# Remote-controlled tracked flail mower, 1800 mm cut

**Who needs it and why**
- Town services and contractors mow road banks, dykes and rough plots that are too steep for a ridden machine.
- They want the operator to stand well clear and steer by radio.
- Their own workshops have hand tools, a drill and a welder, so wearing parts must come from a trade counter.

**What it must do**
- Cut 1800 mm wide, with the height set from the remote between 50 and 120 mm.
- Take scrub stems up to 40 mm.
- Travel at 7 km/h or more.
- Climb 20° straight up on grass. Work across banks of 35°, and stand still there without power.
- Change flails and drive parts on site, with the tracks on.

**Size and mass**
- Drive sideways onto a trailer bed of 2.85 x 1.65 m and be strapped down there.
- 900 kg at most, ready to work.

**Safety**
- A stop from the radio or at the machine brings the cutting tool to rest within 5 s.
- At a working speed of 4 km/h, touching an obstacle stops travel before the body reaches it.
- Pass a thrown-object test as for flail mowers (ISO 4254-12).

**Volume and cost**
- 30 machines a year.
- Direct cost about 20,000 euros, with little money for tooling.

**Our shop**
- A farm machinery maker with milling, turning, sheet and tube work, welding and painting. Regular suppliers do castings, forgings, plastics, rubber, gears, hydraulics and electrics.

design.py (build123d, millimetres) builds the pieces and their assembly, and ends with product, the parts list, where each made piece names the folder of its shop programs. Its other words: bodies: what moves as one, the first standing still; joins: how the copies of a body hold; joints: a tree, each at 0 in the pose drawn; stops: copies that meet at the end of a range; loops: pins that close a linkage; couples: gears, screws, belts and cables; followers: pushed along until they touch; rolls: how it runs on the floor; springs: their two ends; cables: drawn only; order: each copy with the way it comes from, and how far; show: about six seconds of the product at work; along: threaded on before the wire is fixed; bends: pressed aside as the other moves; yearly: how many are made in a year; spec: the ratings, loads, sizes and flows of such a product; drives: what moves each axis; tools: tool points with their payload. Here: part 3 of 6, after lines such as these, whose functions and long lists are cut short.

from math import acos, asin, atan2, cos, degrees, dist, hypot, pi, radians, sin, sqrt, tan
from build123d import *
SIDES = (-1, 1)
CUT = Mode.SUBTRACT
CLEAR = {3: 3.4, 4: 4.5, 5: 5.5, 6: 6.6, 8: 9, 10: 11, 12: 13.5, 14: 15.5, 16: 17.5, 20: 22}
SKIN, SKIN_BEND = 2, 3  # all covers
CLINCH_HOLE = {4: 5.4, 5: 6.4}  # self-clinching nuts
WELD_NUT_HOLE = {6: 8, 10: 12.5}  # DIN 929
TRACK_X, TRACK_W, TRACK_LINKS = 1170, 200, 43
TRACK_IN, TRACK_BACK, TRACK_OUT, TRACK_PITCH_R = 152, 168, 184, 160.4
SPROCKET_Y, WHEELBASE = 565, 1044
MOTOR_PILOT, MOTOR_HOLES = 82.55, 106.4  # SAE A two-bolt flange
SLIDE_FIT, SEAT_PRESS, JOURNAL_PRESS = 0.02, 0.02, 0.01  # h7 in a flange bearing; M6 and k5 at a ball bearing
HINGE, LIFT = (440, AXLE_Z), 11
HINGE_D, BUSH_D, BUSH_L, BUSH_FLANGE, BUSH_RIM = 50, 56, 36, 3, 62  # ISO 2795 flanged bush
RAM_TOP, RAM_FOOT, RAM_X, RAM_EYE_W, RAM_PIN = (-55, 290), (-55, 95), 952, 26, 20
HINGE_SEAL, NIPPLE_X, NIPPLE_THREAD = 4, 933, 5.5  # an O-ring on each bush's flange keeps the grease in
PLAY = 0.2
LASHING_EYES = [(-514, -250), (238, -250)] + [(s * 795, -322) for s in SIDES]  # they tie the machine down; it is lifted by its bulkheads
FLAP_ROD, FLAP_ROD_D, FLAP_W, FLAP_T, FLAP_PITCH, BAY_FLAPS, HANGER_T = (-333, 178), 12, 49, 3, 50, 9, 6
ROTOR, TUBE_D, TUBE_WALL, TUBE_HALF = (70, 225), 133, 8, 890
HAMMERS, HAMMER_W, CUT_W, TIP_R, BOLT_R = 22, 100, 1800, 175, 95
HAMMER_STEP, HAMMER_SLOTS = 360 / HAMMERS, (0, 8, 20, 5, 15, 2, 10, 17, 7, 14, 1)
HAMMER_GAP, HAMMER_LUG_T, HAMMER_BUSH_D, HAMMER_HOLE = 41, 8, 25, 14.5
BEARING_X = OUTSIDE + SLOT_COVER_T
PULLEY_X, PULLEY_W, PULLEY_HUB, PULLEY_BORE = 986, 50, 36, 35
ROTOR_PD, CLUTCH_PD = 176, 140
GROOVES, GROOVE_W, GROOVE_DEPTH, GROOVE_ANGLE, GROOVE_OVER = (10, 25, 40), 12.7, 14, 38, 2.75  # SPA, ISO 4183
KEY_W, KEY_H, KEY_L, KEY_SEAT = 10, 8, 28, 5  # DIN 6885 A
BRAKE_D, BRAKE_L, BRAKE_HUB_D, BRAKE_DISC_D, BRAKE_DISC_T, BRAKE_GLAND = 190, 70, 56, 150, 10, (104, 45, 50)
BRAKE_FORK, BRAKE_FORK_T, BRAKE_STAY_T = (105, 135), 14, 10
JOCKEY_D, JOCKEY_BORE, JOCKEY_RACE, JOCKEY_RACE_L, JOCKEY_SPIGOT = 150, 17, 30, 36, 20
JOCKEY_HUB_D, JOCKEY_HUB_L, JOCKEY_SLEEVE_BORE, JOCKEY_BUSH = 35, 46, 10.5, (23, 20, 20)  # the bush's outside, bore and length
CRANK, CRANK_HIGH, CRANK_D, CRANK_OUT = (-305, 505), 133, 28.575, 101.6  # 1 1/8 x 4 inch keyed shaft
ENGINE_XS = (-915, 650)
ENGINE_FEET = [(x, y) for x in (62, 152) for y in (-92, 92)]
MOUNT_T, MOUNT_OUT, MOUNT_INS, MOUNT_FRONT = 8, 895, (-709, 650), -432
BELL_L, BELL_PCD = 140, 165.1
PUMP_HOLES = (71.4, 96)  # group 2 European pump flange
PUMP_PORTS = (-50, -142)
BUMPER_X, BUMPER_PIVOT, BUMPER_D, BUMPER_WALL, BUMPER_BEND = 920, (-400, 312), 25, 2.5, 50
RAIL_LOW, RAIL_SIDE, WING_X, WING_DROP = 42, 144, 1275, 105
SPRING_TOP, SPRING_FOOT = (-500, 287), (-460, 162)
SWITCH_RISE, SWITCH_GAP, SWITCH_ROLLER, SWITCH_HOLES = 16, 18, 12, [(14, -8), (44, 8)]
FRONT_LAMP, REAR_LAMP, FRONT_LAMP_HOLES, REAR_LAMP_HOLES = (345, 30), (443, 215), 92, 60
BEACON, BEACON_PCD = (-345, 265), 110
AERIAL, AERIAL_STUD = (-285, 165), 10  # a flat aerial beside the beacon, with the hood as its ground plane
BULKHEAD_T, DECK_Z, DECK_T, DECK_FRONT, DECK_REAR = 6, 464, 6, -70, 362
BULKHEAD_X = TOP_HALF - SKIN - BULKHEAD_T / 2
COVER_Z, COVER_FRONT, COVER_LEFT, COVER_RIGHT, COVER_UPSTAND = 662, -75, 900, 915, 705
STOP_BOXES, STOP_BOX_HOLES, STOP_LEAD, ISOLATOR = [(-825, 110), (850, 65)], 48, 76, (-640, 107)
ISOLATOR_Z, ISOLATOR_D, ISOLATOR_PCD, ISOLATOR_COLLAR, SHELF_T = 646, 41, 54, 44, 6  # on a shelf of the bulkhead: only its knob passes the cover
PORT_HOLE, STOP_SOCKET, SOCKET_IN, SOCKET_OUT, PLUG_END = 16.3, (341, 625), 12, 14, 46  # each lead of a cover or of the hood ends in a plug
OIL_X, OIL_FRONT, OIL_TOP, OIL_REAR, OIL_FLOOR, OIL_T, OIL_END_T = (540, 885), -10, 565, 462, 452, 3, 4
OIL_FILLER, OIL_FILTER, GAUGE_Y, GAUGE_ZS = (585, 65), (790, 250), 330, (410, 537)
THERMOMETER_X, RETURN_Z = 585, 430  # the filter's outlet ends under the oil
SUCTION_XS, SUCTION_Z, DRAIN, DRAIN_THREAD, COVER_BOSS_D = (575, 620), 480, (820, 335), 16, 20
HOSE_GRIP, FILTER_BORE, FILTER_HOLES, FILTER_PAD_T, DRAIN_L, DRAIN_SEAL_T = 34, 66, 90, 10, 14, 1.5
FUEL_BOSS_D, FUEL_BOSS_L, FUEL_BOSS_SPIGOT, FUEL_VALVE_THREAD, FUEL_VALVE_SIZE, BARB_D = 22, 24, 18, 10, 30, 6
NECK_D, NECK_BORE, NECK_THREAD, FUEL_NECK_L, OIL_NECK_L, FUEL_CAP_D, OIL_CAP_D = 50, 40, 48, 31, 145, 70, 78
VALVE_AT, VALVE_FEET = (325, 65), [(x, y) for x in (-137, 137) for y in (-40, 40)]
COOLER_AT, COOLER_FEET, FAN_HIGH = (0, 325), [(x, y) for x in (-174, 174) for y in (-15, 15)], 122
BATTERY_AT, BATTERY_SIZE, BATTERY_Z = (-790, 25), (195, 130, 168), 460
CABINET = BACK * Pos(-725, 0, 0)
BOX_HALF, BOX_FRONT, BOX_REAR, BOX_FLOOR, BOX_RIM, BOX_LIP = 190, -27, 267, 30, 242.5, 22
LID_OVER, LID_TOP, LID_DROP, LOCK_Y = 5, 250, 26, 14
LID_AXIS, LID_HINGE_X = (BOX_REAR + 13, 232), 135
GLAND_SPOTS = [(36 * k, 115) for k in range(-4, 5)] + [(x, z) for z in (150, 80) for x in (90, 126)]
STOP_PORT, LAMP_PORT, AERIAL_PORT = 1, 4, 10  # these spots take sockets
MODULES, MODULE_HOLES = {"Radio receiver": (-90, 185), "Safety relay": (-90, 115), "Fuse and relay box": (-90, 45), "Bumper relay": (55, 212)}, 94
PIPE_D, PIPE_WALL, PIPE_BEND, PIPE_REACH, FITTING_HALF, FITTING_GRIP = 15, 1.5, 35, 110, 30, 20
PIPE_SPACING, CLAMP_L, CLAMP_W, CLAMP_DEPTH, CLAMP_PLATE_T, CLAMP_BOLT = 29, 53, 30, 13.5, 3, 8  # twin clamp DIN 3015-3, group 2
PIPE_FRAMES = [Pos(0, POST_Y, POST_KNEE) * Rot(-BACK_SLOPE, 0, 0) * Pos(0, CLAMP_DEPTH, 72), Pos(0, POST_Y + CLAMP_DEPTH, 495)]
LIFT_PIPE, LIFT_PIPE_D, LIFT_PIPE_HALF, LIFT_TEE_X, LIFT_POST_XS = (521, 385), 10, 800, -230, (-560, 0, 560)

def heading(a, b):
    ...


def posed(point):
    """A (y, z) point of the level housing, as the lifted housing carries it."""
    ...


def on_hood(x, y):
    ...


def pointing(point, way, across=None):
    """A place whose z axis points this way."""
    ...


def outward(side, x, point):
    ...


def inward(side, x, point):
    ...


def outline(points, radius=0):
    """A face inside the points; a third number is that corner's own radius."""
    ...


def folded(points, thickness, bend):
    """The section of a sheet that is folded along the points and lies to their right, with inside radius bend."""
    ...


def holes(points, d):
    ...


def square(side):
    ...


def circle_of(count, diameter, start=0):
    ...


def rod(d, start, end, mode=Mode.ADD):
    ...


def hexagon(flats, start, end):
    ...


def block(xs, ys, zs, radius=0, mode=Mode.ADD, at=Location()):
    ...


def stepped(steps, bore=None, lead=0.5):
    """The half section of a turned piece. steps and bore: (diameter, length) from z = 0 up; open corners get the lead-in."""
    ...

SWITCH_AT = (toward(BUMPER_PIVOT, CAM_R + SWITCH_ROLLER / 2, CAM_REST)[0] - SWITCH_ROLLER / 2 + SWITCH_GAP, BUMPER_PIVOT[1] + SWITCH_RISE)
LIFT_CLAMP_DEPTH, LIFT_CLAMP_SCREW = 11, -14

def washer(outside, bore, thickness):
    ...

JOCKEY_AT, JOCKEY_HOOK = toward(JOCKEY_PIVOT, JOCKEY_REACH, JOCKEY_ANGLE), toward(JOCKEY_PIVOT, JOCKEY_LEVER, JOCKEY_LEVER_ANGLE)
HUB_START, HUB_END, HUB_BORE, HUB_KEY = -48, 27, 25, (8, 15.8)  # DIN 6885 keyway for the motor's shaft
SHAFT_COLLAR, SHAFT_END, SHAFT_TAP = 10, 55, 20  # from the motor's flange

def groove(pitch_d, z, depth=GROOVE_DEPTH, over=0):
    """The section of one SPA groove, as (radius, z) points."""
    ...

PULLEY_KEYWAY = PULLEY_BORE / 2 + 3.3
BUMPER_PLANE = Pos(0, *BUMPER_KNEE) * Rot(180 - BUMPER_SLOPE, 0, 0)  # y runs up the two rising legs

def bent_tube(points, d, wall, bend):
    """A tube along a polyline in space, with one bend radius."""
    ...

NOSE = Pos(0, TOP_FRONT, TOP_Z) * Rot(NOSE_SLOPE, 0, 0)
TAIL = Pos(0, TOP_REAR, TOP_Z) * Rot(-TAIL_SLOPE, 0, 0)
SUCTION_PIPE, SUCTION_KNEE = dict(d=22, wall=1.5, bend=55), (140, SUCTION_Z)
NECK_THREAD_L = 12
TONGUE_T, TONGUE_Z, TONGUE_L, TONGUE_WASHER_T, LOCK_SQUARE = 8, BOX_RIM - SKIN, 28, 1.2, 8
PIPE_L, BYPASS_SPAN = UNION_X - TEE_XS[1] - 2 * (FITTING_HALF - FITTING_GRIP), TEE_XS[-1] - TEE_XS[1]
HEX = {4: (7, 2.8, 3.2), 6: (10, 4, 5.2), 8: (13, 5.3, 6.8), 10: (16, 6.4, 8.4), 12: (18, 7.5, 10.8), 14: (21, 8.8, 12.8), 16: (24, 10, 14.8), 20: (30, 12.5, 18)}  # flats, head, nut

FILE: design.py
LOCK_NUT_H = {4: 5, 8: 9.2, 12: 14.4, 14: 17}
WELD_NUT = {6: (10, 5, 0.75), 10: (17, 8, 1.15)}  # DIN 929: flats, height, pilot
CLINCH_SHANK, CLOSED_THREAD = 0.9, 7.1
CAP_HEAD = {4: (7, 3), 5: (8.5, 4), 6: (10, 5), 8: (13, 6), 12: (18, 10)}  # head, key
PAN_HEAD = {3: (5.6, 2.4), 4: (8, 3.1)}


def hex_bolt(d, length):
    flats, head, _ = HEX[d]
    with BuildPart() as bolt:
        hexagon(flats, (0, 0, 0), (0, 0, head))
        rod(d, (0, 0, 0), (0, 0, -length))
    return bolt.part


def hex_nut(d, flats=None, high=None):
    with BuildPart() as nut:
        hexagon(flats or HEX[d][0], (0, 0, 0), (0, 0, high or HEX[d][2]))
        Hole(d / 2)
    return nut.part


def lock_nut(d):
    with BuildPart() as nut:
        hexagon(HEX[d][0], (0, 0, 0), (0, 0, HEX[d][2]))
        rod(0.88 * HEX[d][0], (0, 0, 0), (0, 0, LOCK_NUT_H[d]))
        Hole(d / 2)
    return nut.part


def weld_nut(d):
    flats, high, pilot = WELD_NUT[d]
    with BuildPart() as nut:
        hexagon(flats, (0, 0, 0), (0, 0, high))
        rod(WELD_NUT_HOLE[d], (0, 0, 0), (0, 0, -pilot))
        Hole(d / 2)
    return nut.part


def clinch_nut(d, closed=False):
    with BuildPart() as nut:
        rod(CLINCH_HOLE[d] + 2.3, (0, 0, 0), (0, 0, 2))
        rod(CLINCH_HOLE[d], (0, 0, -CLINCH_SHANK), (0, 0, 11.2 * closed))
        rod(d, (0, 0, -CLINCH_SHANK), (0, 0, CLOSED_THREAD + 2), CUT)
    return nut.part


def cap_screw(d, length):
    head, key = CAP_HEAD[d]
    with BuildPart() as screw:
        rod(head, (0, 0, 0), (0, 0, d))
        rod(d, (0, 0, 0), (0, 0, -length))
        extrude(Pos(0, 0, d) * outline(circle_of(6, key / cos(pi / 6))), -0.55 * d, mode=CUT)
    return screw.part


def pan_screw(d, length):
    head, high = PAN_HEAD[d]
    with BuildPart() as screw:
        revolve(Plane.XZ * outline([(0, -length), (d / 2, -length), (d / 2, 0), (head / 2, 0), (head / 2, high, high / 2), (0, high)]), Axis.Z)
    return screw.part


def sunk_screw(d, length):
    with BuildPart() as screw:
        revolve(Plane.XZ * outline([(0, -length), (d / 2, -length), (d / 2, -0.62 * d), (1.12 * d, 0), (0, 0)]), Axis.Z)
        extrude(outline(circle_of(6, 0.6 * d / cos(pi / 6))), -0.44 * d, mode=CUT)
    return screw.part


def threaded_rod(d, length):
    with BuildPart() as bar:
        Cylinder(d / 2, length, align=(Align.CENTER, Align.CENTER, Align.MAX))
    return bar.part


def ring(outside, bore, width):
    with BuildPart() as race:
        revolve(stepped([(outside, width)], [(bore, width)]), Axis.Z)
    return race.part


def inner_ring(bearing):
    return ring(bearing[3], bearing[0], bearing[2])


def outer_ring(bearing):
    return ring(bearing[1], bearing[3] + 0.2, bearing[2])


def make_eye_bolt():
    with BuildPart() as eye:
        rod(12, (0, 0, 0), (0, 0, -20.5))
        rod(30, (0, 0, 0), (0, 0, 8))
        with Locations((0, 0, 28)):
            Torus(21, 6, rotation=(90, 0, 0))
    return eye.part


def make_hinge_bush():
    with BuildPart() as bush:
        revolve(stepped([(BUSH_RIM, BUSH_FLANGE), (BUSH_D + 0.07, BUSH_L - BUSH_FLANGE)], [(HINGE_D, BUSH_L)], 0.3), Axis.Z)
    return bush.part


def make_hinge_seal():
    with BuildPart() as seal:
        Torus((BUSH_RIM + HINGE_SEAL) / 2, HINGE_SEAL / 2)
    return seal.part


def make_grease_nipple():
    with BuildPart() as nipple:
        revolve(Pos(0, 0, -NIPPLE_THREAD) * stepped([(6, NIPPLE_THREAD + 3), (4.5, 3), (6.5, 4)]), Axis.Z)
        hexagon(7, (0, 0, 0), (0, 0, 3))
    return nipple.part


def make_jockey_bush():
    outside, bore, length = JOCKEY_BUSH
    return ring(outside + 0.05, bore, length)


def jockey_race(play=0):
    return [(JOCKEY_RACE - 6 + play, 6 - play / 2), (JOCKEY_RACE + play, JOCKEY_RACE_L - 12 + play), (JOCKEY_RACE - 6 + play, 6 - play / 2)]


def make_jockey_race():
    with BuildPart() as race:
        revolve(stepped(jockey_race(), [(JOCKEY_BORE, JOCKEY_RACE_L)]), Axis.Z)
    return race.part


def make_jockey_wheel():
    with BuildPart() as wheel:
        revolve(stepped([(JOCKEY_D, PULLEY_W)], [(JOCKEY_D - 6, PULLEY_W)]), Axis.Z)
        rod(JOCKEY_D - 4, (0, 0, PULLEY_W / 2 - 2), (0, 0, PULLEY_W / 2 + 2))
        rod(48, (0, 0, 1), (0, 0, JOCKEY_RACE_L - 1))
        revolve(stepped(jockey_race(0.2), lead=0.01), Axis.Z, mode=CUT)
    return wheel.part

def make_pulley_key():
    with BuildPart() as key:
        with BuildSketch(Plane((0, 0, 0), x_dir=(0, 0, 1), z_dir=(1, 0, 0))):
            SlotOverall(KEY_L, KEY_W)
        extrude(amount=KEY_H)
    return key.part


def insert_steps(unit, play=0):
    collar, start = unit["bore"] + 16 + play, unit["reach"] - unit["ring"]
    return [(collar, 6 - play / 2), (collar + 14, 16 + play), (collar, unit["ring"] - 22 - play / 2)], start


def flange_housing(unit):
    steps, start = insert_steps(unit, 0.2)
    with BuildPart() as housing:
        with BuildSketch():
            RectangleRounded(unit["square"], unit["square"], (unit["square"] - unit["holes"]) / 2)
            holes(square(unit["holes"]), unit["bolt"] + 2)
        extrude(amount=unit["flange"])
        revolve(stepped([(unit["bore"] * 2 + 20, unit["high"])], lead=6), Axis.Z)
        revolve(stepped([(steps[0][0], steps[0][1] + start), *steps[1:]], lead=0.01), Axis.Z, mode=CUT)
    return housing.part


def set_screw_places(unit):
    return [Rot(0, 0, turn) * pointing((unit["bore"] / 2 + 8 - SLIDE_FIT / 2, 0, (unit["high"] + unit["reach"]) / 2), (1, 0, 0)) for turn in (0, 120)]


def flange_insert(unit):
    steps, start = insert_steps(unit)
    with BuildPart() as insert:
        revolve(Pos(0, 0, start) * stepped(steps, [(unit["bore"], unit["ring"])]), Axis.Z)
        with Locations(*set_screw_places(unit)):
            Cylinder(unit["grub"] / 2, 20, mode=CUT)
    return insert.part


# ---------------------------------------------------------------- bought: running gear and hydraulics

def on_track(run):
    """A place on the track's inner face, so far along its cords from the rearmost point; z points outward."""
    half_turn = pi * TRACK_PITCH_R
    lap, run = divmod(run + half_turn / 2, half_turn + WHEELBASE)
    ahead, turn = max(run - half_turn, 0), degrees(min(run, half_turn) / TRACK_PITCH_R)
    return Rot(180 * lap, 0, 0) * Pos(0, WHEELBASE / 2 - ahead, 0) * Rot(turn - 180, 0, 0) * Pos(0, 0, TRACK_IN)


def endless(section):
    """A section in (x, radius), run round the sprocket and the idler."""
    face = Plane.XZ.offset(-WHEELBASE / 2) * section
    half = [Solid.extrude(face, (0, -WHEELBASE, 0)), Solid.revolve(face, 180, Axis((0, WHEELBASE / 2, 0), (-1, 0, 0)))]
    return half[0].fuse(half[1], *[Rot(180, 0, 0) * piece for piece in half]).clean()


def make_track():
    pitch, half, back, high = 2 * (pi * TRACK_PITCH_R + WHEELBASE) / TRACK_LINKS, TRACK_W / 2, TRACK_BACK - TRACK_IN, TRACK_OUT - TRACK_IN
    mirrored = lambda points: outline(points + [(-x, r) for x, r in points[::-1]])
    carcass = endless(mirrored([(half, TRACK_IN), (half, TRACK_BACK - 3), (60, TRACK_BACK), (14, TRACK_BACK), (10, TRACK_BACK + 5)]))
    crown = endless(mirrored([(half, TRACK_IN + 2), (half, TRACK_OUT - 11), (half - 16, TRACK_OUT)]))
    foot = [(13, -30), (42, -30), (46, -19), (half + 2, -6), (half + 2, 30), (13, 14)]
    top = [(17, -23), (35, -23), (39, -12), (half + 2, 3), (half + 2, 21), (17, 5)]
    lugs = [Solid.make_loft([Wire.make_polygon([(side * x, y, z) for x, y in points]) for points, z in ((foot, back - 9), (top, high + 1))]) for side in SIDES]
    tread = [on_track(pitch * (k + 0.25 + j / 2)) * lugs[j] for k in range(TRACK_LINKS) for j in (0, 1)]
    horn = outline([(-19, 3), (19, 3), (7, -26), (-7, -26)])
    guides = [on_track(pitch * (k + 0.5)) * Solid.extrude(Plane.YZ.offset(x) * horn, (15, 0, 0)) for k in range(TRACK_LINKS) for x in (-28, 13)]
    pocket = Solid.extrude(Plane.YZ.offset(-12) * outline([(-25, -6), (25, -6), (13, back - 1), (-13, back - 1)]), (24, 0, 0))
    with BuildPart() as track:
        add([carcass, *guides, *crown.intersect(Compound(tread)).solids()])
        add([on_track(pitch * k) * pocket for k in range(TRACK_LINKS)], mode=CUT)
    return track.part


MOTOR_L, MOTOR_PORTS, MOTOR_FERRULE, G_HALF = 165, [(x, 50, -72) for x in (-18, 18)], 62, 21  # ports G1/2
RELEASE_PORT = (0, 58, -148)


def make_track_motor():
    with BuildPart() as motor:
        with BuildSketch():
            add(outline([(-72, -10, 14), (0, -62, 48), (72, -10, 14), (72, 10, 14), (0, 62, 48), (-72, 10, 14)]))
            holes(circle_of(2, MOTOR_HOLES), CLEAR[12])
        extrude(amount=-15)
        rod(MOTOR_PILOT, (0, 0, 0), (0, 0, 6))
        # The brake's discs and springs lie behind the gear set, under an end cover with the release screw for towing
        revolve(Pos(0, 0, -MOTOR_L) * stepped([(92, 34), (82, 3), (86, 24), (82, 3), (86, MOTOR_L - 79)], lead=1), Axis.Z)
        hexagon(19, (0, 0, -MOTOR_L), (0, 0, -MOTOR_L - 10))
        hexagon(14, (0, 40, RELEASE_PORT[2]), RELEASE_PORT)
        block((-40, 40), (15, 50), (-98, -44), 3)
        for x, y in circle_of(4, 60, 45):
            hexagon(13, (x, y, -MOTOR_L), (x, y, -MOTOR_L - 6))
        for x, y, z in MOTOR_PORTS:
            rod(G_HALF, (x, y, z), (x, y - 16, z), CUT)
        add(Pos(0, 0, -70) * Solid.revolve(stepped([(36.2, 20.1), (32.1, 60)], lead=0.01), 360, Axis.Z), mode=CUT)
    return motor.part


def make_motor_hose_end():
    with BuildPart() as end:
        revolve(Pos(0, 0, -12) * stepped([(G_HALF, 12), (19, 28), (26, MOTOR_FERRULE - 28)]), Axis.Z)
        for z in (0, 11):
            hexagon(27, (0, 0, z), (0, 0, z + 8 + z / 2))
        Hole(10 / 2)
    return end.part


def make_motor_shaft():
    with BuildPart() as shaft:
        revolve(Pos(0, 0, -69.95) * stepped([(36, 20), (32, 49.95 + SHAFT_COLLAR), (HUB_BORE - SLIDE_FIT, SHAFT_END - SHAFT_COLLAR)]), Axis.Z)
        rod(8, (0, 0, SHAFT_END), (0, 0, SHAFT_END - SHAFT_TAP), CUT)
        block((8, HUB_KEY[1] - 0.3), (-HUB_KEY[0] / 2, HUB_KEY[0] / 2), (23, SHAFT_END - 2))
    return shaft.part


RAM_SHUT, RAM_OUT = dist(RAM_TOP, RAM_FOOT), dist(posed(RAM_TOP), RAM_FOOT)
RAM_FLOOR, RAM_PISTON, RAM_PORT = 35, 15, (0, 36, 18)


def ram_eye():
    rod(40, (-RAM_EYE_W / 2, 0, 0), (RAM_EYE_W / 2, 0, 0))
    rod(RAM_PIN, (-RAM_EYE_W / 2, 0, 0), (RAM_EYE_W / 2, 0, 0), CUT)


def make_ram_barrel():
    with BuildPart() as barrel:
        rod(22, (0, 0, 12), (0, 0, 24))
        ram_eye()
        revolve(Pos(0, 0, 22) * stepped([(45, 143)], lead=2), Axis.Z)
        block((-9, 9), (-RAM_PORT[1] - 9, -18), (38, 56), 2)
        hexagon(17, (0, -RAM_PORT[1], 38), (0, -RAM_PORT[1], RAM_PORT[2]))
        rod(32.1, (0, 0, RAM_FLOOR), (0, 0, RAM_FLOOR + RAM_PISTON + RAM_OUT - RAM_SHUT), CUT)
        rod(25.1, (0, 0, RAM_FLOOR), (0, 0, 165), CUT)
    return barrel.part


def make_ram_rod():
    with BuildPart() as ram:
        rod(25, (0, 0, -12), (0, 0, RAM_FLOOR - RAM_SHUT))
        rod(32, (0, 0, RAM_FLOOR - RAM_SHUT), (0, 0, RAM_FLOOR + RAM_PISTON - RAM_SHUT))
        ram_eye()
    return ram.part


def make_hammer():
    with BuildPart() as hammer:
        with BuildSketch():
            Circle(21)
            add(outline([(5, -16), (48, -15, 20), (TIP_R - BOLT_R - 4, -4, 12), (TIP_R - BOLT_R - 2, 26), (TIP_R - BOLT_R - 4, 26), (60, 6, 14), (35, 5, 20), (8, 15)]))
            Circle(HAMMER_BUSH_D / 2 + 0.3, mode=CUT)
        extrude(amount=HAMMER_W / 2, both=True)
        plan = [(-22, HAMMER_GAP / 2 - 0.5), (25, HAMMER_GAP / 2 - 0.5, 8), (52, HAMMER_W / 2, 12), (90, HAMMER_W / 2)]
        extrude(Plane.XZ * outline(plan + [(x, -z, *r) for x, z, *r in plan[::-1]]), 40, both=True, mode=Mode.INTERSECT)
    return hammer.part


# Round the clutch and the rotor's pulley, and back over the jockey wheel: each centre with its pitch radius. The belt is 1482 long.
# With the wheel levered up and the engine slid back, its ribs clear both rims; the wheel takes up 37 of stretch, and the engine 12 more.
BELT_BACK = GROOVE_OVER + 3
BELT_WHEELS = [(CRANK, CLUTCH_PD / 2), (ROTOR, ROTOR_PD / 2), (JOCKEY_AT, -JOCKEY_D / 2 - BELT_BACK)]


def make_belt():
    def section(radius):
        ribs = [p for z in GROOVES for p in groove(2 * radius, z, 10, 0.5)]
        return Plane.XZ * outline([(radius + BELT_BACK, ribs[0][1]), *ribs, (radius + BELT_BACK, ribs[-1][1])])
    runs = [(heading(a, b) - degrees(asin((s - r) / dist(a, b))), sqrt(dist(a, b) ** 2 - (s - r) ** 2)) for (a, r), (b, s) in zip(BELT_WHEELS, BELT_WHEELS[1:] + BELT_WHEELS)]
    with BuildPart() as belt:
        for (at, radius), (comes, _), (goes, length) in zip(BELT_WHEELS, runs[-1:] + runs, runs):
            start, end = (comes, goes) if radius > 0 else (goes, comes)
            add(Pos(*at) * Rot(0, 0, start - 90) * Solid.revolve(section(radius), (end - start) % 360, Axis.Z))
            add(Pos(*at) * Rot(0, 0, goes - 90) * Solid.extrude(section(radius), (0, length, 0)))
    return belt.part


CRANK_COLLAR, CRANK_KEY = 20, (6.35, 17.1)
CLUTCH_START = PULLEY_X + ENGINE_XS[0]


def keyed_bore(d, key, start, end):
    rod(d, (0, 0, start), (0, 0, end), CUT)
    block((0, key[1] + 0.2), (-key[0] / 2, key[0] / 2), (start, end), mode=CUT)


def make_clutch():
    with BuildPart() as clutch:
        revolve(Pos(0, 0, CRANK_COLLAR) * stepped([(150, CLUTCH_START - CRANK_COLLAR - 3), (120, 3), (CLUTCH_PD + 2 * GROOVE_OVER, PULLEY_W)], lead=1), Axis.Z)
        for z in GROOVES:
            revolve(Plane.XZ * outline(groove(CLUTCH_PD, CLUTCH_START + z, over=1)), Axis.Z, mode=CUT)
        rod(70, (0, 0, CRANK_OUT + 0.4), (0, 0, CLUTCH_START + PULLEY_W), CUT)
        keyed_bore(CRANK_D + 0.03, CRANK_KEY, CRANK_COLLAR, CRANK_OUT + 1)
    return clutch.part


def brake_hub_steps(play=0):
    collar = (PULLEY_HUB - BRAKE_DISC_T - play) / 2
    return [(BRAKE_HUB_D + play, collar), (BRAKE_DISC_D + play, BRAKE_DISC_T + play), (BRAKE_HUB_D + play, collar)]


def make_brake_hub():
    with BuildPart() as hub:
        revolve(stepped(brake_hub_steps(), [(PULLEY_BORE, PULLEY_HUB)]), Axis.Z)
        block((0, PULLEY_KEYWAY), (-KEY_W / 2, KEY_W / 2), (0, PULLEY_HUB), mode=CUT)
    return hub.part


def make_brake_body():
    with BuildPart() as brake:
        revolve(stepped([(BRAKE_D, BRAKE_FORK_T), (BRAKE_D - 6, 20), (BRAKE_D, BRAKE_L - BRAKE_FORK_T - 20)], lead=1), Axis.Z)
        block((BRAKE_D / 2 - 10, BRAKE_FORK[1]), (-20, 20), (0, BRAKE_FORK_T), 2)
        block((BRAKE_FORK[0] - 2, BRAKE_FORK[1]), (-BRAKE_STAY_T / 2 - PLAY, BRAKE_STAY_T / 2 + PLAY), (0, BRAKE_FORK_T), mode=CUT)
        hexagon(19, (BRAKE_GLAND[0] - 30, *BRAKE_GLAND[1:]), BRAKE_GLAND)
        for x, y in circle_of(3, BRAKE_D - 20, 90):
            hexagon(13, (x, y, BRAKE_L), (x, y, BRAKE_L + 5))
        revolve(stepped(brake_hub_steps(0.2) + [(BRAKE_HUB_D + 0.2, BRAKE_L - PULLEY_HUB)], lead=0.01), Axis.Z, mode=CUT)
    return brake.part


PUMP_SHAFT, PUMP_KEY, PUMP_L, PUMP_FLANGE, PUMP_ELBOW = 18, (6, 11.5), 190, 16, (-82, -72)


def make_coupling():
    with BuildPart() as coupling:
        revolve(Pos(0, 0, CRANK_COLLAR) * stepped([(56, 50), (65, 50), (48, BELL_L - 106 - CRANK_COLLAR)], lead=1), Axis.Z)
        keyed_bore(CRANK_D + 0.03, CRANK_KEY, CRANK_COLLAR, CRANK_OUT + 1)
        keyed_bore(PUMP_SHAFT + 0.03, PUMP_KEY, CRANK_OUT + 1, BELL_L)
    return coupling.part


def pump_screws():
    return [(u * PUMP_HOLES[0] / 2, v * PUMP_HOLES[1] / 2) for u in SIDES for v in SIDES]


def make_bell_housing():
    with BuildPart() as bell:
        with BuildSketch():
            RectangleRounded(148, 148, 16)
            holes(circle_of(4, BELL_PCD, 45), CLEAR[8])
        extrude(amount=12)
        Cone(60, 50, BELL_L, align=(Align.CENTER, Align.CENTER, Align.MIN))
        with BuildSketch(Plane.XY.offset(BELL_L)):
            RectangleRounded(94, 120, 12)
        extrude(amount=-20)
        revolve(stepped([(84, BELL_L - 5.5), (36.55, 5.5)], lead=0.01), Axis.Z, mode=CUT)
        for x, y in pump_screws():
            rod(8, (x, y, BELL_L), (x, y, BELL_L - 20), CUT)
    return bell.part


def make_pump():
    """x runs toward the engine from the pump's flange."""
    with BuildPart() as pump:
        with BuildSketch(Plane.YZ):
            RectangleRounded(90, 116, 10)
            holes(pump_screws(), CLEAR[8])
        extrude(amount=-PUMP_FLANGE)
        rod(36.5, (0, 0, 0), (5, 0, 0))
        block((-PUMP_L + 2, -PUMP_FLANGE + 2), (-40, 40), (-38, 38))
        for x0, x1 in ((-82, -PUMP_FLANGE), (-108, -84), (-172, -110), (-PUMP_L, -174)):
            extrude(Plane.YZ.offset(x0) * outline([(-43, -41), (43, -41), (43, 41), (-43, 41)], 9), x1 - x0)
        for x in PUMP_PORTS:
            hexagon(32, (x, -43, 0), (x, -54, 0))
            add(bent_tube([(x, -54, 0), (x, PUMP_ELBOW[0], 0), (x, *PUMP_ELBOW)], SUCTION_PIPE["d"], 2, 24))
            rod(28, (x, PUMP_ELBOW[0], PUMP_ELBOW[1] + 22), (x, PUMP_ELBOW[0], PUMP_ELBOW[1] + 8))
            rod(9, (x - 12, PUMP_ELBOW[0] - 16, PUMP_ELBOW[1] + 15), (x + 12, PUMP_ELBOW[0] - 16, PUMP_ELBOW[1] + 15))
            hexagon(24, (x, 43, 0), (x, 62, 0))
        for y, z in square(58):
            hexagon(16, (-PUMP_L, y, z), (-PUMP_L - 6, y, z))
        rod(PUMP_SHAFT + 0.1, (5, 0, 0), (-170, 0, 0), CUT)
        for x in PUMP_PORTS:
            rod(36.2, (x - 10.1, 0, 0), (x + 10.1, 0, 0), CUT)
    return pump.part


def make_pump_shaft():
    with BuildPart() as shaft:
        rod(PUMP_SHAFT, (36, 0, 0), (-168, 0, 0))
        for x in PUMP_PORTS:
            rod(36, (x - 10, 0, 0), (x + 10, 0, 0))
        block((10, 34), (5, PUMP_KEY[1]), (-PUMP_KEY[0] / 2, PUMP_KEY[0] / 2))
    return shaft.part


VALVE_XS, VALVE_PORT_Z, VALVE_FACE, FOOT_T = (-70, 0, 70), 44, 70, 8
VALVE_FRONT_PORTS, VALVE_REAR_PORTS = (25, 80), (-100, -55, -10, 50, 95)
RELEASE_PORTS = [(115, VALVE_FACE - 6, z) for z in (68, 20)]  # to the right and the left motor's brake
COIL_SEATS = [pointing((x, side * 36, 106), (0, side, 0), (-side, 0, 0)) for x in VALVE_XS for side in SIDES]


def make_valve_block():
    with BuildPart() as valves:
        block((-148, 148), (-52, 52), (0, FOOT_T))
        block((-125, 125), (-52, 52), (0, 80))
        for x in VALVE_XS:
            block((x - 23, x + 23), (-36, 36), (80, 132), 3)
        for side, ports in ((-1, VALVE_FRONT_PORTS), (1, VALVE_REAR_PORTS)):
            for x in ports:
                hexagon(24, (x, side * 52, VALVE_PORT_Z), (x, side * VALVE_FACE, VALVE_PORT_Z))
        hexagon(27, (-125, 0, VALVE_PORT_Z), (-143, 0, VALVE_PORT_Z))
        for x, y, z in RELEASE_PORTS:
            hexagon(14, (x, 52, z), (x, y, z))
        # A bypass compensator for each pump section, and a counterbalance cartridge for each motor line
        for side in SIDES:
            hexagon(24, (125, side * 16, VALVE_PORT_Z), (150, side * 16, VALVE_PORT_Z))
        for k in range(4):
            hexagon(19, (28 * k - 105, -52, VALVE_PORT_Z), (28 * k - 105, -80, VALVE_PORT_Z))
        with Locations(*VALVE_FEET):
            Hole(CLEAR[6] / 2)
        with Locations(*COIL_SEATS):
            Cylinder(20 / 2, 2 * 13, mode=CUT)
    return valves.part


def make_valve_coil():
    with BuildPart() as solenoid:
        revolve(stepped([(45, 54), (28, 14)], lead=2), Axis.Z)
        rod(20, (0, 0, 0), (0, 0, -10))
        block((-14, 14), (18, 52), (12, 40), 3)
    return solenoid.part


FAN_D, FAN_Y, COOLER_IN, COOLER_OUT = 190, -52, (124, -40, 205), (158, 0, 127)


def make_oil_cooler():
    with BuildPart() as cooler:
        block((-140, 140), (-22, 22), (FOOT_T, 236))
        for side in SIDES:
            block(sorted((side * 120, side * 184)), (-24, 24), (0, FOOT_T))
        for k in range(13):
            block((-112, 112), (-23, 23), (22 + 16 * k, 29 + 16 * k), mode=CUT)
        add(pointing((0, -22, FAN_HIGH), (0, -1, 0)) * washer(FAN_D + 14, FAN_D + 6, 46))
        block((-FAN_D / 2 - 5, FAN_D / 2 + 5), (-70, -65), (FAN_HIGH - 8, FAN_HIGH + 8))
        # Finger guard
        for d in range(86, FAN_D + 10, 18):
            add(pointing((0, -66, FAN_HIGH), (0, -1, 0)) * washer(d, d - 5, 3))
        block((-4, 4), (-70, -65), (FAN_HIGH - FAN_D / 2 - 5, FAN_HIGH + FAN_D / 2 + 5))
        rod(70, (0, -74, FAN_HIGH), (0, FAN_Y - 10.1, FAN_HIGH))
        rod(8, (0, -70, FAN_HIGH), (0, FAN_Y + 12, FAN_HIGH))
        rod(14, (0, FAN_Y + 10.1, FAN_HIGH), (0, FAN_Y + 14, FAN_HIGH))
        hexagon(27, (COOLER_IN[0], -22, COOLER_IN[2]), COOLER_IN)
        hexagon(27, (140, *COOLER_OUT[1:]), COOLER_OUT)
        with Locations(*COOLER_FEET):
            Cylinder(CLEAR[6] / 2, 3 * FOOT_T, mode=CUT)
    return cooler.part


def make_fan():
    with BuildPart() as fan:
        Cylinder(34, 20)
        for k in range(7):
            block((30, FAN_D / 2 - 3), (-17, 17), (-1, 1), at=Rot(0, 0, k * 360 / 7) * Rot(28, 0, 0))
        Hole(8.1 / 2)
    return fan.part


def make_return_filter():
    with BuildPart() as case:
        with BuildSketch():
            Circle(40)
            SlotCenterToCenter(FILTER_HOLES, 22, rotation=90)
            holes(circle_of(2, FILTER_HOLES, 90), CLEAR[6])
        extrude(amount=FOOT_T)
        revolve(Pos(0, 0, -95) * stepped([(64, 95), (72, 44), (50, 10)], lead=3), Axis.Z)
        rod(25, (0, 0, -90), (0, 0, RETURN_Z - OIL_TOP - FILTER_PAD_T))
        hexagon(27, (-30, 0, 26), (-58, 0, 26))
    return case.part


def make_thermometer():
    with BuildPart() as dial:
        revolve(Pos(0, 0, -70) * stepped([(6, 58), (DRAIN_THREAD, 12), (14, 12), (52, 12)], lead=1), Axis.Z)
        hexagon(22, (0, 0, 0), (0, 0, 8))
        rod(46, (0, 0, 22.5), (0, 0, 24), CUT)
    return dial.part


BARB_REACH = FUEL_VALVE_SIZE / 2 + HOSE_GRIP


def make_fuel_valve():
    """z runs forward from the tank's boss, y upward."""
    half = FUEL_VALVE_SIZE / 2
    with BuildPart() as valve:
        block((-half, half), (-half, half), (0, FUEL_VALVE_SIZE), 2)
        rod(12, (0, 0, 0), (0, 0, -FUEL_VALVE_THREAD))
        rod(BARB_D, (-BARB_REACH, 0, half), (BARB_REACH, 0, half))
        rod(28, (0, half - 2, half), (0, half + 36, half))
    return valve.part


GAUGE_T, GAUGE_SCREW_L = 16, 30


def make_level_gauge():
    spacing = GAUGE_ZS[1] - GAUGE_ZS[0]
    with BuildPart() as gauge:
        with BuildSketch():
            RectangleRounded(32, spacing + 28, 6)
            holes(circle_of(2, spacing, 90), 10.5)
        extrude(amount=GAUGE_T)
        block((-7, 7), (-45, 45), (GAUGE_T - 4, GAUGE_T + 4), 3, CUT)
    return gauge.part


def make_gauge_screw():
    with BuildPart() as banjo:
        add(hex_bolt(10, GAUGE_SCREW_L))
        rod(4, (0, 0, -GAUGE_SCREW_L), (0, 0, 3 - GAUGE_T / 2), CUT)
        rod(3, (0, -5, -GAUGE_T / 2), (0, 5, -GAUGE_T / 2), CUT)
    return banjo.part


def filler_cap(d, high, grips):
    with BuildPart() as cap:
        revolve(stepped([(d, high)], lead=3), Axis.Z)
        rod(NECK_THREAD, (0, 0, 0), (0, 0, NECK_THREAD_L), CUT)
        for x, y in circle_of(grips, d + 7):
            rod(12, (x, y, 0), (x, y, high), CUT)
    return cap.part


def fitting(d, flats, tee=False):
    """A 24 degree cone union or tee, light series (ISO 8434-1), along x; the branch points to +y."""
    with BuildPart() as body:
        ways = [Vector(-1, 0, 0), Vector(1, 0, 0)] + [Vector(0, 1, 0)] * tee
        hexagon(flats - 3, (-6, 0, 0), (6, 0, 0))
        for way in ways:
            rod(d + 5, (0, 0, 0), way * FITTING_HALF)
            hexagon(flats, way * 14, way * FITTING_HALF)
        for way in ways:
            rod(d, way * (FITTING_HALF - FITTING_GRIP), way * FITTING_HALF, CUT)
            rod(d - 3 - (way.Y > 0), (0, 0, 0), way * FITTING_HALF, CUT)
    return body.part


FERRULE_L, BYPASS_OUT = 42, 54


def make_hose_end():
    with BuildPart() as end:
        revolve(Pos(0, 0, -FITTING_GRIP) * stepped([(PIPE_D, FITTING_GRIP + 6), (26, FERRULE_L - 6)], [(10, FITTING_GRIP + FERRULE_L)]), Axis.Z)
    return end.part


def hose_clip(hose, pipe):
    """A hose's end on its pipe, under the band and worm of a clip."""
    with BuildPart() as clip:
        revolve(stepped([(hose, 8), (hose + 1.4, 9), (hose, 8)], [(pipe, 25)], 0.3), Axis.Z)
        rod(7, (-8, hose / 2 + 3, 12.5), (8, hose / 2 + 3, 12.5))
    return clip.part


def make_bypass_valve():
    half = hypot(BYPASS_SPAN, PIPE_SPACING) / 2
    with BuildPart() as valve:
        rod(PIPE_D, (-half, 0, 0), (half, 0, 0))
        block((-28, 28), (-19, 19), (-19, 19), 2)
        hexagon(12, (0, 19, 0), (0, 30, 0))
        for side in SIDES:
            block((side * half - 12, side * half + 12), (-12, 12), (-12, 12), 3)
            rod(PIPE_D, (side * half, 0, 0), (side * half, FITTING_HALF - FITTING_GRIP - BYPASS_OUT, 0))
            for x in (30, 52, half - 36):
                hexagon(27, (side * x, 0, 0), (side * (x + 16), 0, 0))
    return valve.part


CLAMP_GAP = 1  # stays open between the halves, so that the screw squeezes the pipes


def make_twin_clamp_half():
    with BuildPart() as clamp:
        block((-CLAMP_W / 2, CLAMP_W / 2), (CLAMP_GAP / 2, CLAMP_DEPTH), (-CLAMP_L / 2, CLAMP_L / 2), 1)
        for side in SIDES:
            rod(PIPE_D, (-CLAMP_W / 2, 0, side * PIPE_SPACING / 2), (CLAMP_W / 2, 0, side * PIPE_SPACING / 2), CUT)
        rod(CLEAR[CLAMP_BOLT], (0, -CLAMP_DEPTH, 0), (0, CLAMP_DEPTH, 0), CUT)
    return clamp.part


def make_twin_clamp_plate():
    with BuildPart() as plate:
        with BuildSketch():
            RectangleRounded(CLAMP_W, CLAMP_L - 1, 3)
            Circle(CLEAR[CLAMP_BOLT] / 2, mode=CUT)
        extrude(amount=CLAMP_PLATE_T)
    return plate.part


def make_pipe_clamp():
    with BuildPart() as clamp:
        block((-14, 14), (-LIFT_CLAMP_DEPTH, LIFT_CLAMP_DEPTH), (-24, 12), 2)
        rod(LIFT_PIPE_D, (-14, 0, 0), (14, 0, 0), CUT)
        rod(CLEAR[6], (0, -LIFT_CLAMP_DEPTH, LIFT_CLAMP_SCREW), (0, LIFT_CLAMP_DEPTH, LIFT_CLAMP_SCREW), CUT)
    return clamp.part


# ---------------------------------------------------------------- bought: V-twin engine, x from its output face toward its fan

CASE_L, SHROUD_END, ENGINE_L, CLEANER_Z, SILENCER = 190, 262, 305, 262, (-118, 257)
BANKS = [Pos(x, 0, 0) * Rot(-side * 45, 0, 0) for side, x in zip(SIDES, (92, 102))]
FILTER_AT = pointing((42, -135, 12), Vector(0.35, -0.35, -0.87).normalized(), Vector(1, 1, 0).normalized())
STARTER, STARTER_STUD, ENGINE_PLUG, FUEL_PUMP = (138, -35), (70, 184, -52), (176, 166, 40), (215, 194, 168)
PLUG_CAPS = [bank * pointing((-10, side * 56, 213), (0, side, 0)) for side, bank in zip(SIDES, BANKS)]
DIPSTICK, CHARGE_FUSE, OIL_SWITCH = (24, 30, 118), (205, STARTER[0], STARTER[1] - 36), (26, -113, 40)


def make_engine_block():
    with BuildPart() as engine:
        with BuildSketch(Plane.YZ):
            add(outline([(-88, -CRANK_HIGH, 0), (88, -CRANK_HIGH, 0), (96, -70), (96, 55), (55, 118), (-55, 118), (-96, 55), (-96, -70)], 30))
        extrude(amount=CASE_L)
        block((45, 170), (-110, 110), (-CRANK_HIGH, 24 - CRANK_HIGH))
        for y, z in [(side * y, z) for side in SIDES for y, z in ((90, -105), (99, -40), (99, 30), (70, 98))]:
            rod(20, (8, y, z), (34, y, z))
            hexagon(12, (8, y, z), (2, y, z))
        for side in SIDES:
            hexagon(14, (108, side * 110, 12 - CRANK_HIGH), (108, side * 117, 12 - CRANK_HIGH))  # oil drain plugs
        for side, bank in zip(SIDES, BANKS):
            add(bank * Solid.make_cylinder(44, 200))
            for k in range(8):
                add(bank * Pos(0, 0, 122 + 10 * k) * Solid.extrude(outline(square(112)[:2] + square(112)[:1:-1], 24), (0, 0, 4)))
            block((-56, 56), (-62, 56) if side > 0 else (-56, 62), (200, 246), 8, at=bank)
            block((-48, 48), (-70, 20) if side > 0 else (-20, 70), (230, 288), 14, at=bank)
            block((-46, 46 if side > 0 else 96), sorted((side * 54, side * 59)), (116, 204), 2, at=bank)
            block((-52, 52), (-74, 24) if side > 0 else (-24, 74), (244, 252), 3, at=bank)
            for x in (-18, 18):
                hexagon(11, *[(bank * Pos(x, -side * 25, z)).position for z in (286, 293)])
            hexagon(12, *[(bank * Pos(-32, side * y, 190)).position for y in (58, 64)])
        block((70, 170), (-38, 38), (110, CLEANER_Z), 0)
        block((12, 60), (-127, -90), (-12, 40), 6)
        add(FILTER_AT * Pos(0, 0, -14) * Solid.make_cone(22, 39, 44))
        rod(CRANK_D + 6.6, (0, 0, 0), (160, 0, 0), CUT)
        rod(90.2, (59.9, 0, 0), (120.1, 0, 0), CUT)
        for x, y in ENGINE_FEET:
            rod(10, (x, y, -CRANK_HIGH), (x, y, 20 - CRANK_HIGH), CUT)
        for y, z in circle_of(4, BELL_PCD, 45):
            rod(8, (0, y, z), (22, y, z), CUT)
    return engine.part


def make_crankshaft():
    with BuildPart() as crank:
        rod(CRANK_D, (-CRANK_OUT, 0, 0), (0, 0, 0))
        rod(CRANK_D + 6.5, (-CRANK_COLLAR, 0, 0), (158, 0, 0))
        rod(90, (60, 0, 0), (120, 0, 0))
        block((-CRANK_OUT + 4, -30), (10, CRANK_KEY[1]), (-CRANK_KEY[0] / 2, CRANK_KEY[0] / 2))
        rod(12, (-CRANK_OUT, 0, 0), (30 - CRANK_OUT, 0, 0), CUT)
    return crank.part


def make_engine_shroud():
    half = [(72, -128, 70), (132, -55, 70), (136, 35, 60), (186, 112, 40), (178, 178, 40), (128, 236, 30)]
    with BuildPart() as shroud:
        extrude(Plane.YZ.offset(CASE_L) * outline(half + [(-y, z, r) for y, z, r in half[::-1]]), SHROUD_END - CASE_L)
        fillet(shroud.faces().sort_by(Axis.X)[-1].edges(), 24)
        # Recoil starter with its grille
        with Locations(pointing((SHROUD_END, 0, 0), (1, 0, 0))):
            Cone(104, 86, ENGINE_L - SHROUD_END - 4, align=(Align.CENTER, Align.CENTER, Align.MIN))
        rod(84, (ENGINE_L - 5, 0, 0), (ENGINE_L, 0, 0))
        with BuildSketch(Plane.YZ.offset(ENGINE_L)):
            with PolarLocations(59, 16):
                Rectangle(20, 13)
            with PolarLocations(88, 24):
                Rectangle(26, 13)
        extrude(amount=-24, mode=CUT)
        for y, z in circle_of(4, 212, 45):
            rod(22, (SHROUD_END - 10, y, z), (SHROUD_END + 4, y, z))
            hexagon(10, (SHROUD_END, y, z), (SHROUD_END + 9, y, z))
        rod(14, (SHROUD_END + 12, -85, 40), (SHROUD_END + 30, -140, 62))
        block((-11, 11), (-9, 9), (-38, 38), 7, at=Pos(SHROUD_END + 31, -144, 63) * Rot(-22, 0, 0))
        # Air cleaner, its intake and its lid
        extrude(Plane.YZ.offset(CASE_L + 10) * outline([(-48, 140), (48, 140), (122, 232), (128, 300), (-128, 300), (-122, 232)], 14), 82)
        add(Plane.YZ.offset(CASE_L + 92) * Solid.extrude(outline([(-32, 156), (32, 156), (82, 222), (-82, 222)], 8), (0, 0, -4)), mode=CUT)
        for z in (244, 259, 274, 289):
            block((CASE_L + 88, CASE_L + 93), (-130, 130), (z - 2, z + 2), mode=CUT)
        block((48, CASE_L + 40), (-104, 104), (CLEANER_Z, 304), 12)
        with BuildSketch(Plane.XY.offset(300)):
            add(outline([(38, -116), (250, -116), (250, 116), (38, 116)], 34))
        with BuildSketch(Plane.XY.offset(316)):
            add(outline([(41, -113), (247, -113), (247, 113), (41, 113)], 32))
        loft()
        with BuildSketch(Plane.XY.offset(316)):
            add(outline([(46, -108), (242, -108), (242, 108), (46, 108)], 30))
        with BuildSketch(Plane.XY.offset(338)):
            add(outline([(60, -94), (228, -94), (228, 94), (60, 94)], 24))
        loft()
        for side in SIDES:
            block((134, 154), sorted((side * 100, side * 121)), (286, 330), 3)
        # The governor's cover, beside the front rocker cover
        extrude(Plane.YZ.offset(CASE_L - 32) * outline([(-150, 150), (-198, 150), (-198, 218), (-150, 280), (-120, 280)], 8), 70)
        # Oil cooler, starter motor, fuel pump and loom plug
        block((150, 258), (-172, -138), (-92, 22), 3)
        block((CASE_L + 2, 236), (-142, -110), (-60, 10))
        for k in range(10):
            block((158 + 10 * k, 162 + 10 * k), (-173, -167), (-84, 14), mode=CUT)
        for z in (-58, -22, 16):
            hexagon(10, (156, -170, z), (156, -177, z))
        rod(72, (56, *STARTER), (CASE_L + 30, *STARTER))
        block((40, CASE_L + 20), (150, 196), (STARTER_STUD[2], -18), 6)
        block((150, CASE_L + 20), (122, ENGINE_PLUG[1]), (26, 54), 4)
        rod(54, (FUEL_PUMP[0], 140, FUEL_PUMP[2] + 27), (FUEL_PUMP[0], FUEL_PUMP[1] + 11, FUEL_PUMP[2] + 27))
        for side in SIDES:
            x, z = FUEL_PUMP[0] + side * 31, FUEL_PUMP[2] + 27
            rod(16, (x, 150, z), (x, FUEL_PUMP[1], z))
            hexagon(10, (x, FUEL_PUMP[1], z), (x, FUEL_PUMP[1] + 5, z))
    return shroud.part


def make_silencer():
    x, z = SILENCER
    with BuildPart() as can:
        revolve(Pos(0, 0, -178) * stepped([(136, 6), (130, 344), (136, 6)], lead=2), Axis.Z)
        for side in SIDES:
            revolve(Plane.XZ * outline([(0, side * 178), (60, side * 178), (24, side * 188, 120), (0, side * 188)]), Axis.Z)
    with BuildPart() as outlet:
        revolve(stepped([(42, 14), (34, 20)], [(28, 34)]), Axis.Z)
    with BuildPart() as shield:
        extrude(Plane.XZ * folded([(x - 76, z + 12), (x - 42, z + 76), (x + 72, z + 76), (x + 78, z - 10)], 1.5, 6), 184, both=True)
        fillet(shield.edges().group_by(SortBy.LENGTH)[0], 16)
    with BuildPart() as silencer:
        add(pointing((x, 0, z), (0, 1, 0)) * can.part)
        add(pointing((x + 30, -176, z + 22), (0, -1, 0)) * outlet.part)
        for side, bank in zip(SIDES, BANKS):
            port = (bank * Pos(-56, 0, 223)).position
            add(bent_tube([port, (x + 40, port.Y, port.Z), (x + 10, port.Y * 0.85, z - 30)], 30, 2, 36))
            rod(10, (x + 10, side * 80, z + 60), (x + 10, side * 80, z + 82))
        add(shield.part)
    return silencer.part


def make_oil_filter():
    with BuildPart() as can:
        revolve(Pos(0, 0, 30) * stepped([(76, 62)], lead=5), Axis.Z)
    return can.part


def make_plug_cap():
    with BuildPart() as cap:
        revolve(stepped([(18, 14)], lead=2), Axis.Z)
        rod(11, (0, 0, 7.5), (32, 0, 7.5))
    return cap.part


def make_dipstick():
    with BuildPart() as stick:
        add(bent_tube([(0, 0, 0), (0, 0, 22), (0, 90, 132)], 8, 3, 20))
        with Locations(Pos(0, 98, 142) * Rot(90, 0, 0) * Rot(-39, 0, 0)):
            Torus(14, 3.5)
    return stick.part


def make_charge_fuse():
    with BuildPart() as holder:
        block((-14, 14), (-11, 11), (-32, 0), 3)
    return holder.part


def make_oil_switch():
    with BuildPart() as switch:
        hexagon(19, (0, 0, 0), (0, 0, 8))
        revolve(Pos(0, 0, 8) * stepped([(16, 12), (10, 6), (14, 14)], lead=1), Axis.Z)
    return switch.part


def make_oil_cap():
    with BuildPart() as cap:
        revolve(stepped([(22, 8), (34, 12)], lead=2), Axis.Z)
    return cap.part


# ---------------------------------------------------------------- bought: electrics

def lamp(length, width, high, spacing):
    with BuildPart() as light:
        with BuildSketch():
            SlotOverall(length, width)
            holes(circle_of(2, spacing), CLEAR[4])
        extrude(amount=5)
        block((7 - spacing / 2, spacing / 2 - 7), (2 - width / 2, width / 2 - 2), (0.5, high), 4)
    return light.part


def make_beacon_base():
    with BuildPart() as base:
        revolve(stepped([(124, 5), (94, 27)], lead=1), Axis.Z)
        with Locations(*circle_of(3, BEACON_PCD, 90)):
            Hole(CLEAR[4] / 2)
    return base.part


def make_beacon_lens():
    with BuildPart() as lens:
        revolve(Plane.XZ * outline([(45, 0), (49, 0), (47, 66, 10), (0, 68), (0, 65), (44.5, 63, 8)]), Axis.Z)
        revolve(stepped([(102, 12)], [(94, 12)], 1), Axis.Z)
    return lens.part


def make_aerial():
    with BuildPart() as aerial:
        revolve(Plane.XZ * outline([(0, -AERIAL_STUD), (6, -AERIAL_STUD), (6, 0), (24, 0), (22, 14, 6), (0, 14)]), Axis.Z)
    return aerial.part


STOP_BASE_H, STOP_BOX_W = 26, 74


def make_stop_base():
    with BuildPart() as base:
        with BuildSketch():
            RectangleRounded(STOP_BOX_W, STOP_BOX_W, 7)
        extrude(amount=STOP_BASE_H)
        hexagon(19, (0, STOP_BOX_W / 2, 15), (0, STOP_BOX_W / 2 + 14, 15))
        for x, y in circle_of(2, STOP_BOX_HOLES):
            rod(4, (x, y, 0), (x, y, 14), CUT)
    return base.part


def make_stop_cover():
    with BuildPart() as cover:
        with BuildSketch():
            RectangleRounded(STOP_BOX_W, STOP_BOX_W, 7)
        extrude(amount=36)
        add(Pos(0, 0, 36) * washer(68, 60, 54))
        block((-27, 27), (0, 40), (46, 91), mode=CUT)
        for x, y in square(STOP_BOX_W - 14):
            rod(7, (x, y, 33), (x, y, 36), CUT)
    return cover.part


def make_stop_button():
    with BuildPart() as button:
        revolve(stepped([(28, 24), (40, 22)], lead=3), Axis.Z)
    return button.part


STUD_X, STUD_ROOT, STUD_DROP, FEED_FUSE_L, FUSE_EYE_T, MAIN_FUSE_L = 11, 48, 62, 34, 3, 30
POLE, FUSE_WALL, LUG_R = 18, 5, 8.5

def make_isolator():
    with BuildPart() as switch:
        revolve(Pos(0, 0, -STUD_ROOT) * stepped([(ISOLATOR_D, STUD_ROOT), (66, 4), (ISOLATOR_COLLAR, COVER_Z - ISOLATOR_Z), (32, 20)], lead=1), Axis.Z)
        for side in SIDES:
            rod(8, (side * STUD_X, 0, -STUD_ROOT), (side * STUD_X, 0, -STUD_DROP))
        block((LUG_R - STUD_X, STUD_X - LUG_R), (-18, 18), (-STUD_DROP, -STUD_ROOT))  # the barrier between its studs
        with Locations(*circle_of(2, ISOLATOR_PCD)):
            Hole(CLEAR[4] / 2)
    return switch.part


BATTERY_POLES = [(70, -38), (-70, -38)]


def pole_thread(x, y):
    return [(x, y + side * POLE / 2, BATTERY_SIZE[2] + POLE / 2) for side in SIDES]


def make_battery():
    with BuildPart() as battery:
        Box(*BATTERY_SIZE, align=(Align.CENTER, Align.CENTER, Align.MIN))
        fillet(battery.edges(), 4)
        for x, y in BATTERY_POLES:
            block((x - POLE / 2, x + POLE / 2), (y - POLE / 2, y + POLE / 2), (BATTERY_SIZE[2], BATTERY_SIZE[2] + POLE))
            rod(6, *pole_thread(x, y), CUT)
    return battery.part


def make_main_fuse():
    with BuildPart() as fuse:
        half = POLE / 2 + FUSE_WALL
        block((-half, MAIN_FUSE_L), (-half, half), (0, POLE + FUSE_WALL), 2)
        block((-POLE / 2, POLE / 2), (-POLE / 2, POLE / 2), (0, POLE), mode=CUT)
        rod(CLEAR[6], (0, 0, POLE / 2), (0, half, POLE / 2), CUT)
    return fuse.part


def make_feed_fuse():
    with BuildPart() as fuse:
        block((-LUG_R, LUG_R), (-LUG_R, 14), (-FUSE_EYE_T, 0))
        block((-LUG_R, LUG_R), (12, FEED_FUSE_L), (-8, 0), 1)
        Hole(CLEAR[8] / 2)
    return fuse.part


def grommet(hole, bore):
    with BuildPart() as ring:
        revolve(Pos(0, 0, -SKIN - 1.5) * stepped([(hole + 3, 1.5), (hole, SKIN), (hole + 6, 1.5)], [(bore, SKIN + 3)], 0.3), Axis.Z)
    return ring.part


SOCKET_FLANGE, PLUG_GRIP = 4, 8


def make_socket():
    with BuildPart() as socket:
        revolve(Pos(0, 0, -SOCKET_IN) * stepped([(16, SOCKET_IN + 1), (12, SOCKET_OUT - 1)]), Axis.Z)
        hexagon(19, (0, 0, 0), (0, 0, SOCKET_FLANGE))
    return socket.part


def make_plug():
    start = SOCKET_OUT - PLUG_GRIP
    with BuildPart() as plug:
        revolve(Pos(0, 0, start) * stepped([(15, 12), (13.5, PLUG_END - start - 20), (9, 8)]), Axis.Z)
        rod(12, (0, 0, start), (0, 0, SOCKET_OUT), CUT)
    return plug.part


SWITCH_T, SWITCH_L, SWITCH_MID, PLUNGER_TRAVEL = 34, 58, BUMPER_X - MOUNT_OUT, 6


def make_limit_switch():
    """y runs rearward from its nose, x outward from the cheek."""
    with BuildPart() as switch:
        block((0, SWITCH_T), (0, SWITCH_L), (-15, 15), 3)
        hexagon(17, (SWITCH_T / 2, SWITCH_L, 0), (SWITCH_T / 2, SWITCH_L + 14, 0))
        for y, z in SWITCH_HOLES:
            rod(CLEAR[4], (0, y, z), (SWITCH_T, y, z), CUT)
        rod(7.1, (SWITCH_MID, 0, 0), (SWITCH_MID, 2, 0), CUT)
        rod(9.1, (SWITCH_MID, 2, 0), (SWITCH_MID, 4 + PLUNGER_TRAVEL, 0), CUT)
    return switch.part


def make_switch_plunger():
    axle = SWITCH_ROLLER / 2 - SWITCH_GAP
    with BuildPart() as plunger:
        rod(7, (0, axle, 0), (0, 2, 0))
        rod(9, (0, 2, 0), (0, 4, 0))
        rod(SWITCH_ROLLER, (-4, axle, 0), (4, axle, 0))
    return plunger.part


def module(high):
    with BuildPart() as case:
        with BuildSketch():
            RectangleRounded(MODULE_HOLES + 12, 56, 4)
            holes(circle_of(2, MODULE_HOLES), CLEAR[4])
        extrude(amount=4)
        block((-39, 39), (-28, 28), (0, high), 3)
    return case.part


def make_gland():
    with BuildPart() as gland:
        hexagon(19, (0, 0, 0), (0, 0, 3.5))
        revolve(Pos(0, 0, -8) * stepped([(16, 8), (15.2, 5.5), (21.2, 19.5)], lead=0.5), Axis.Z)
        Hole(10 / 2)
    return gland.part


def make_hinge_frame_half():
    with BuildPart() as half:
        reach = LID_AXIS[0] - BOX_REAR
        block((-28, 28), (-reach, 3 - reach), (-30, -10))
        rod(6, (-28, 0, 0), (28, 0, 0))
        for x0, x1 in ((-28, -12.6), (12.6, 28)):
            rod(12, (x0, 0, 0), (x1, 0, 0))
            extrude(Plane.YZ.offset(x0) * outline([(-reach, -16), (18, -16), (18, 8), (13, 8), (13, -10), (4, -10), (4, 0), (-4, 0), (-4, -10), (-reach, -10)]), x1 - x0)
        for x in (-18, 18):
            rod(CLEAR[5], (x, -reach, -22), (x, 3 - reach, -22), CUT)
    return half.part


def make_hinge_lid_half():
    with BuildPart() as half:
        rod(12, (-12.5, 0, 0), (12.5, 0, 0))
        block((-12.5, 12.5), (BOX_REAR + LID_OVER - LID_AXIS[0], -2), (-3, 12))
        rod(6.1, (-12.5, 0, 0), (12.5, 0, 0), CUT)
    return half.part


LOCK_L = LID_TOP - TONGUE_Z


def make_lock_body():
    with BuildPart() as lock:
        revolve(Pos(0, 0, PLAY - LOCK_L) * stepped([(22, LOCK_L - PLAY), (29, 4)], [(12.1, LOCK_L - PLAY), (18.1, 4)], 0.5), Axis.Z)
    return lock.part


def make_lock_spindle():
    with BuildPart() as spindle:
        revolve(Pos(0, 0, -LOCK_L) * stepped([(12, LOCK_L), (18, 1.5)], lead=0.2), Axis.Z)
        block((-6, 6), (-2, 2), (1.5, 4))
        block((-LOCK_SQUARE / 2, LOCK_SQUARE / 2), (-LOCK_SQUARE / 2, LOCK_SQUARE / 2), (PLAY - LOCK_L - TONGUE_T, -LOCK_L))
        rod(5, (0, 0, -LOCK_L - TONGUE_T), (0, 0, 8 - LOCK_L), CUT)
    return spindle.part


# ---------------------------------------------------------------- where each copy lies

def pair(x, y=0, z=0):
    return [Pos(side * x, y, z) for side in SIDES]


def both(place, x, *points):
    return [place(side, x, point) for side in SIDES for point in points]


def each_on(frames, places):
    return [frame * place for frame in frames for place in places]


def raised(places, by):
    return each_on(places, [Pos(0, 0, by)])


def beneath(places, by):
    return each_on(places, [Pos(0, 0, -by) * Rot(180, 0, 0)])


def spots(points, z=0):
    return [Pos(x, y, z) for x, y in points]


def cheek_place(side, ends):
    start, end = [(side * x, y) for x, y in ends]
    return Pos(*start) * Rot(0, 0, heading(start, end))


def pipe_place(side, x, level):
    """On the upper (1) or lower (-1) motor pipe: x outward along it, y rearward."""
    return PIPE_FRAMES[side > 0] * Pos(side * x, 0, level * PIPE_SPACING / 2) * Rot(0, 90 - 90 * side, 0)


def ram_place(side, point):
    return pointing((side * RAM_X, *point), (0, RAM_FOOT[0] - posed(RAM_TOP)[0], RAM_FOOT[1] - posed(RAM_TOP)[1]))


def hanging(x):
    """A flap hangs plumb, whatever the housing's pitch."""
    return Pos(x, *FLAP_ROD) * Rot(LIFT, 0, 0)


def spring_place(side):
    return pointing((side * BUMPER_X, *SPRING_FOOT), (0, SPRING_TOP[0] - SPRING_FOOT[0], SPRING_TOP[1] - SPRING_FOOT[1]))


REARWARD, FORWARD, ALONG_X = Rot(-90, 0, 0), Rot(90, 0, 0), Rot(0, 90, 0)
ROTOR_AXIS = inward(1, 0, ROTOR)
HAMMER_TURNS = [slot * HAMMER_STEP + 180 for slot in HAMMER_SLOTS[::-1]] + [slot * HAMMER_STEP for slot in HAMMER_SLOTS]
HAMMER_AXES = [ROTOR_AXIS * Pos(0, 0, (CUT_W - HAMMER_W) * (k / (HAMMERS - 1) - 0.5)) * Rot(0, 0, turn) for k, turn in enumerate(HAMMER_TURNS)]
HAMMER_PIVOTS = each_on(HAMMER_AXES, [Pos(BOLT_R, 0, 0)])
HAMMER_BOLTS = [at * Rot(180 * (k >= HAMMERS / 2), 0, 0) for k, at in enumerate(HAMMER_PIVOTS)]  # every head looks inboard, so that the bolt draws out with the rotor in place
ROTOR_BEARINGS = both(outward, BEARING_X, ROTOR)
ENGINES = [Pos(x, *CRANK) for x in ENGINE_XS]
CRANK_ENDS = [inward(1, x, CRANK) for x in ENGINE_XS]
PUMP = Pos(ENGINE_XS[1] - BELL_L, *CRANK)
VALVES, COOLER, BATTERY = Pos(*VALVE_AT, DECK_Z), Pos(*COOLER_AT, DECK_Z), Pos(*BATTERY_AT, BATTERY_Z)
FILTER, LOCK = Pos(*OIL_FILTER, OIL_TOP + FILTER_PAD_T), CABINET * Pos(0, LOCK_Y, LID_TOP) * Rot(0, 0, -90)
FRONT_LAMPS = [NOSE * Pos(side * FRONT_LAMP[0], -FRONT_LAMP[1]) for side in SIDES]
REAR_LAMPS = [TAIL * Pos(side * REAR_LAMP[0], REAR_LAMP[1]) for side in SIDES]
STOPS, SWITCH = spots(STOP_BOXES, COVER_Z), Pos(MOUNT_OUT, *SWITCH_AT)
WINGS = [BUMPER_PLANE * Pos(side * BUMPER_X, RAIL_SIDE, 0) * Rot(0, 90 - 90 * side, 0) for side in SIDES]
EYES = [on_hood(*at) for at in LASHING_EYES]
PORTS = [CABINET * Pos(x, BOX_FRONT, z) * FORWARD for x, z in GLAND_SPOTS]
SOCKETS = [PORTS[STOP_PORT], PORTS[LAMP_PORT], outward(1, BULKHEAD_X + BULKHEAD_T / 2, STOP_SOCKET)]
BRAKE = outward(1, PULLEY_X, ROTOR)
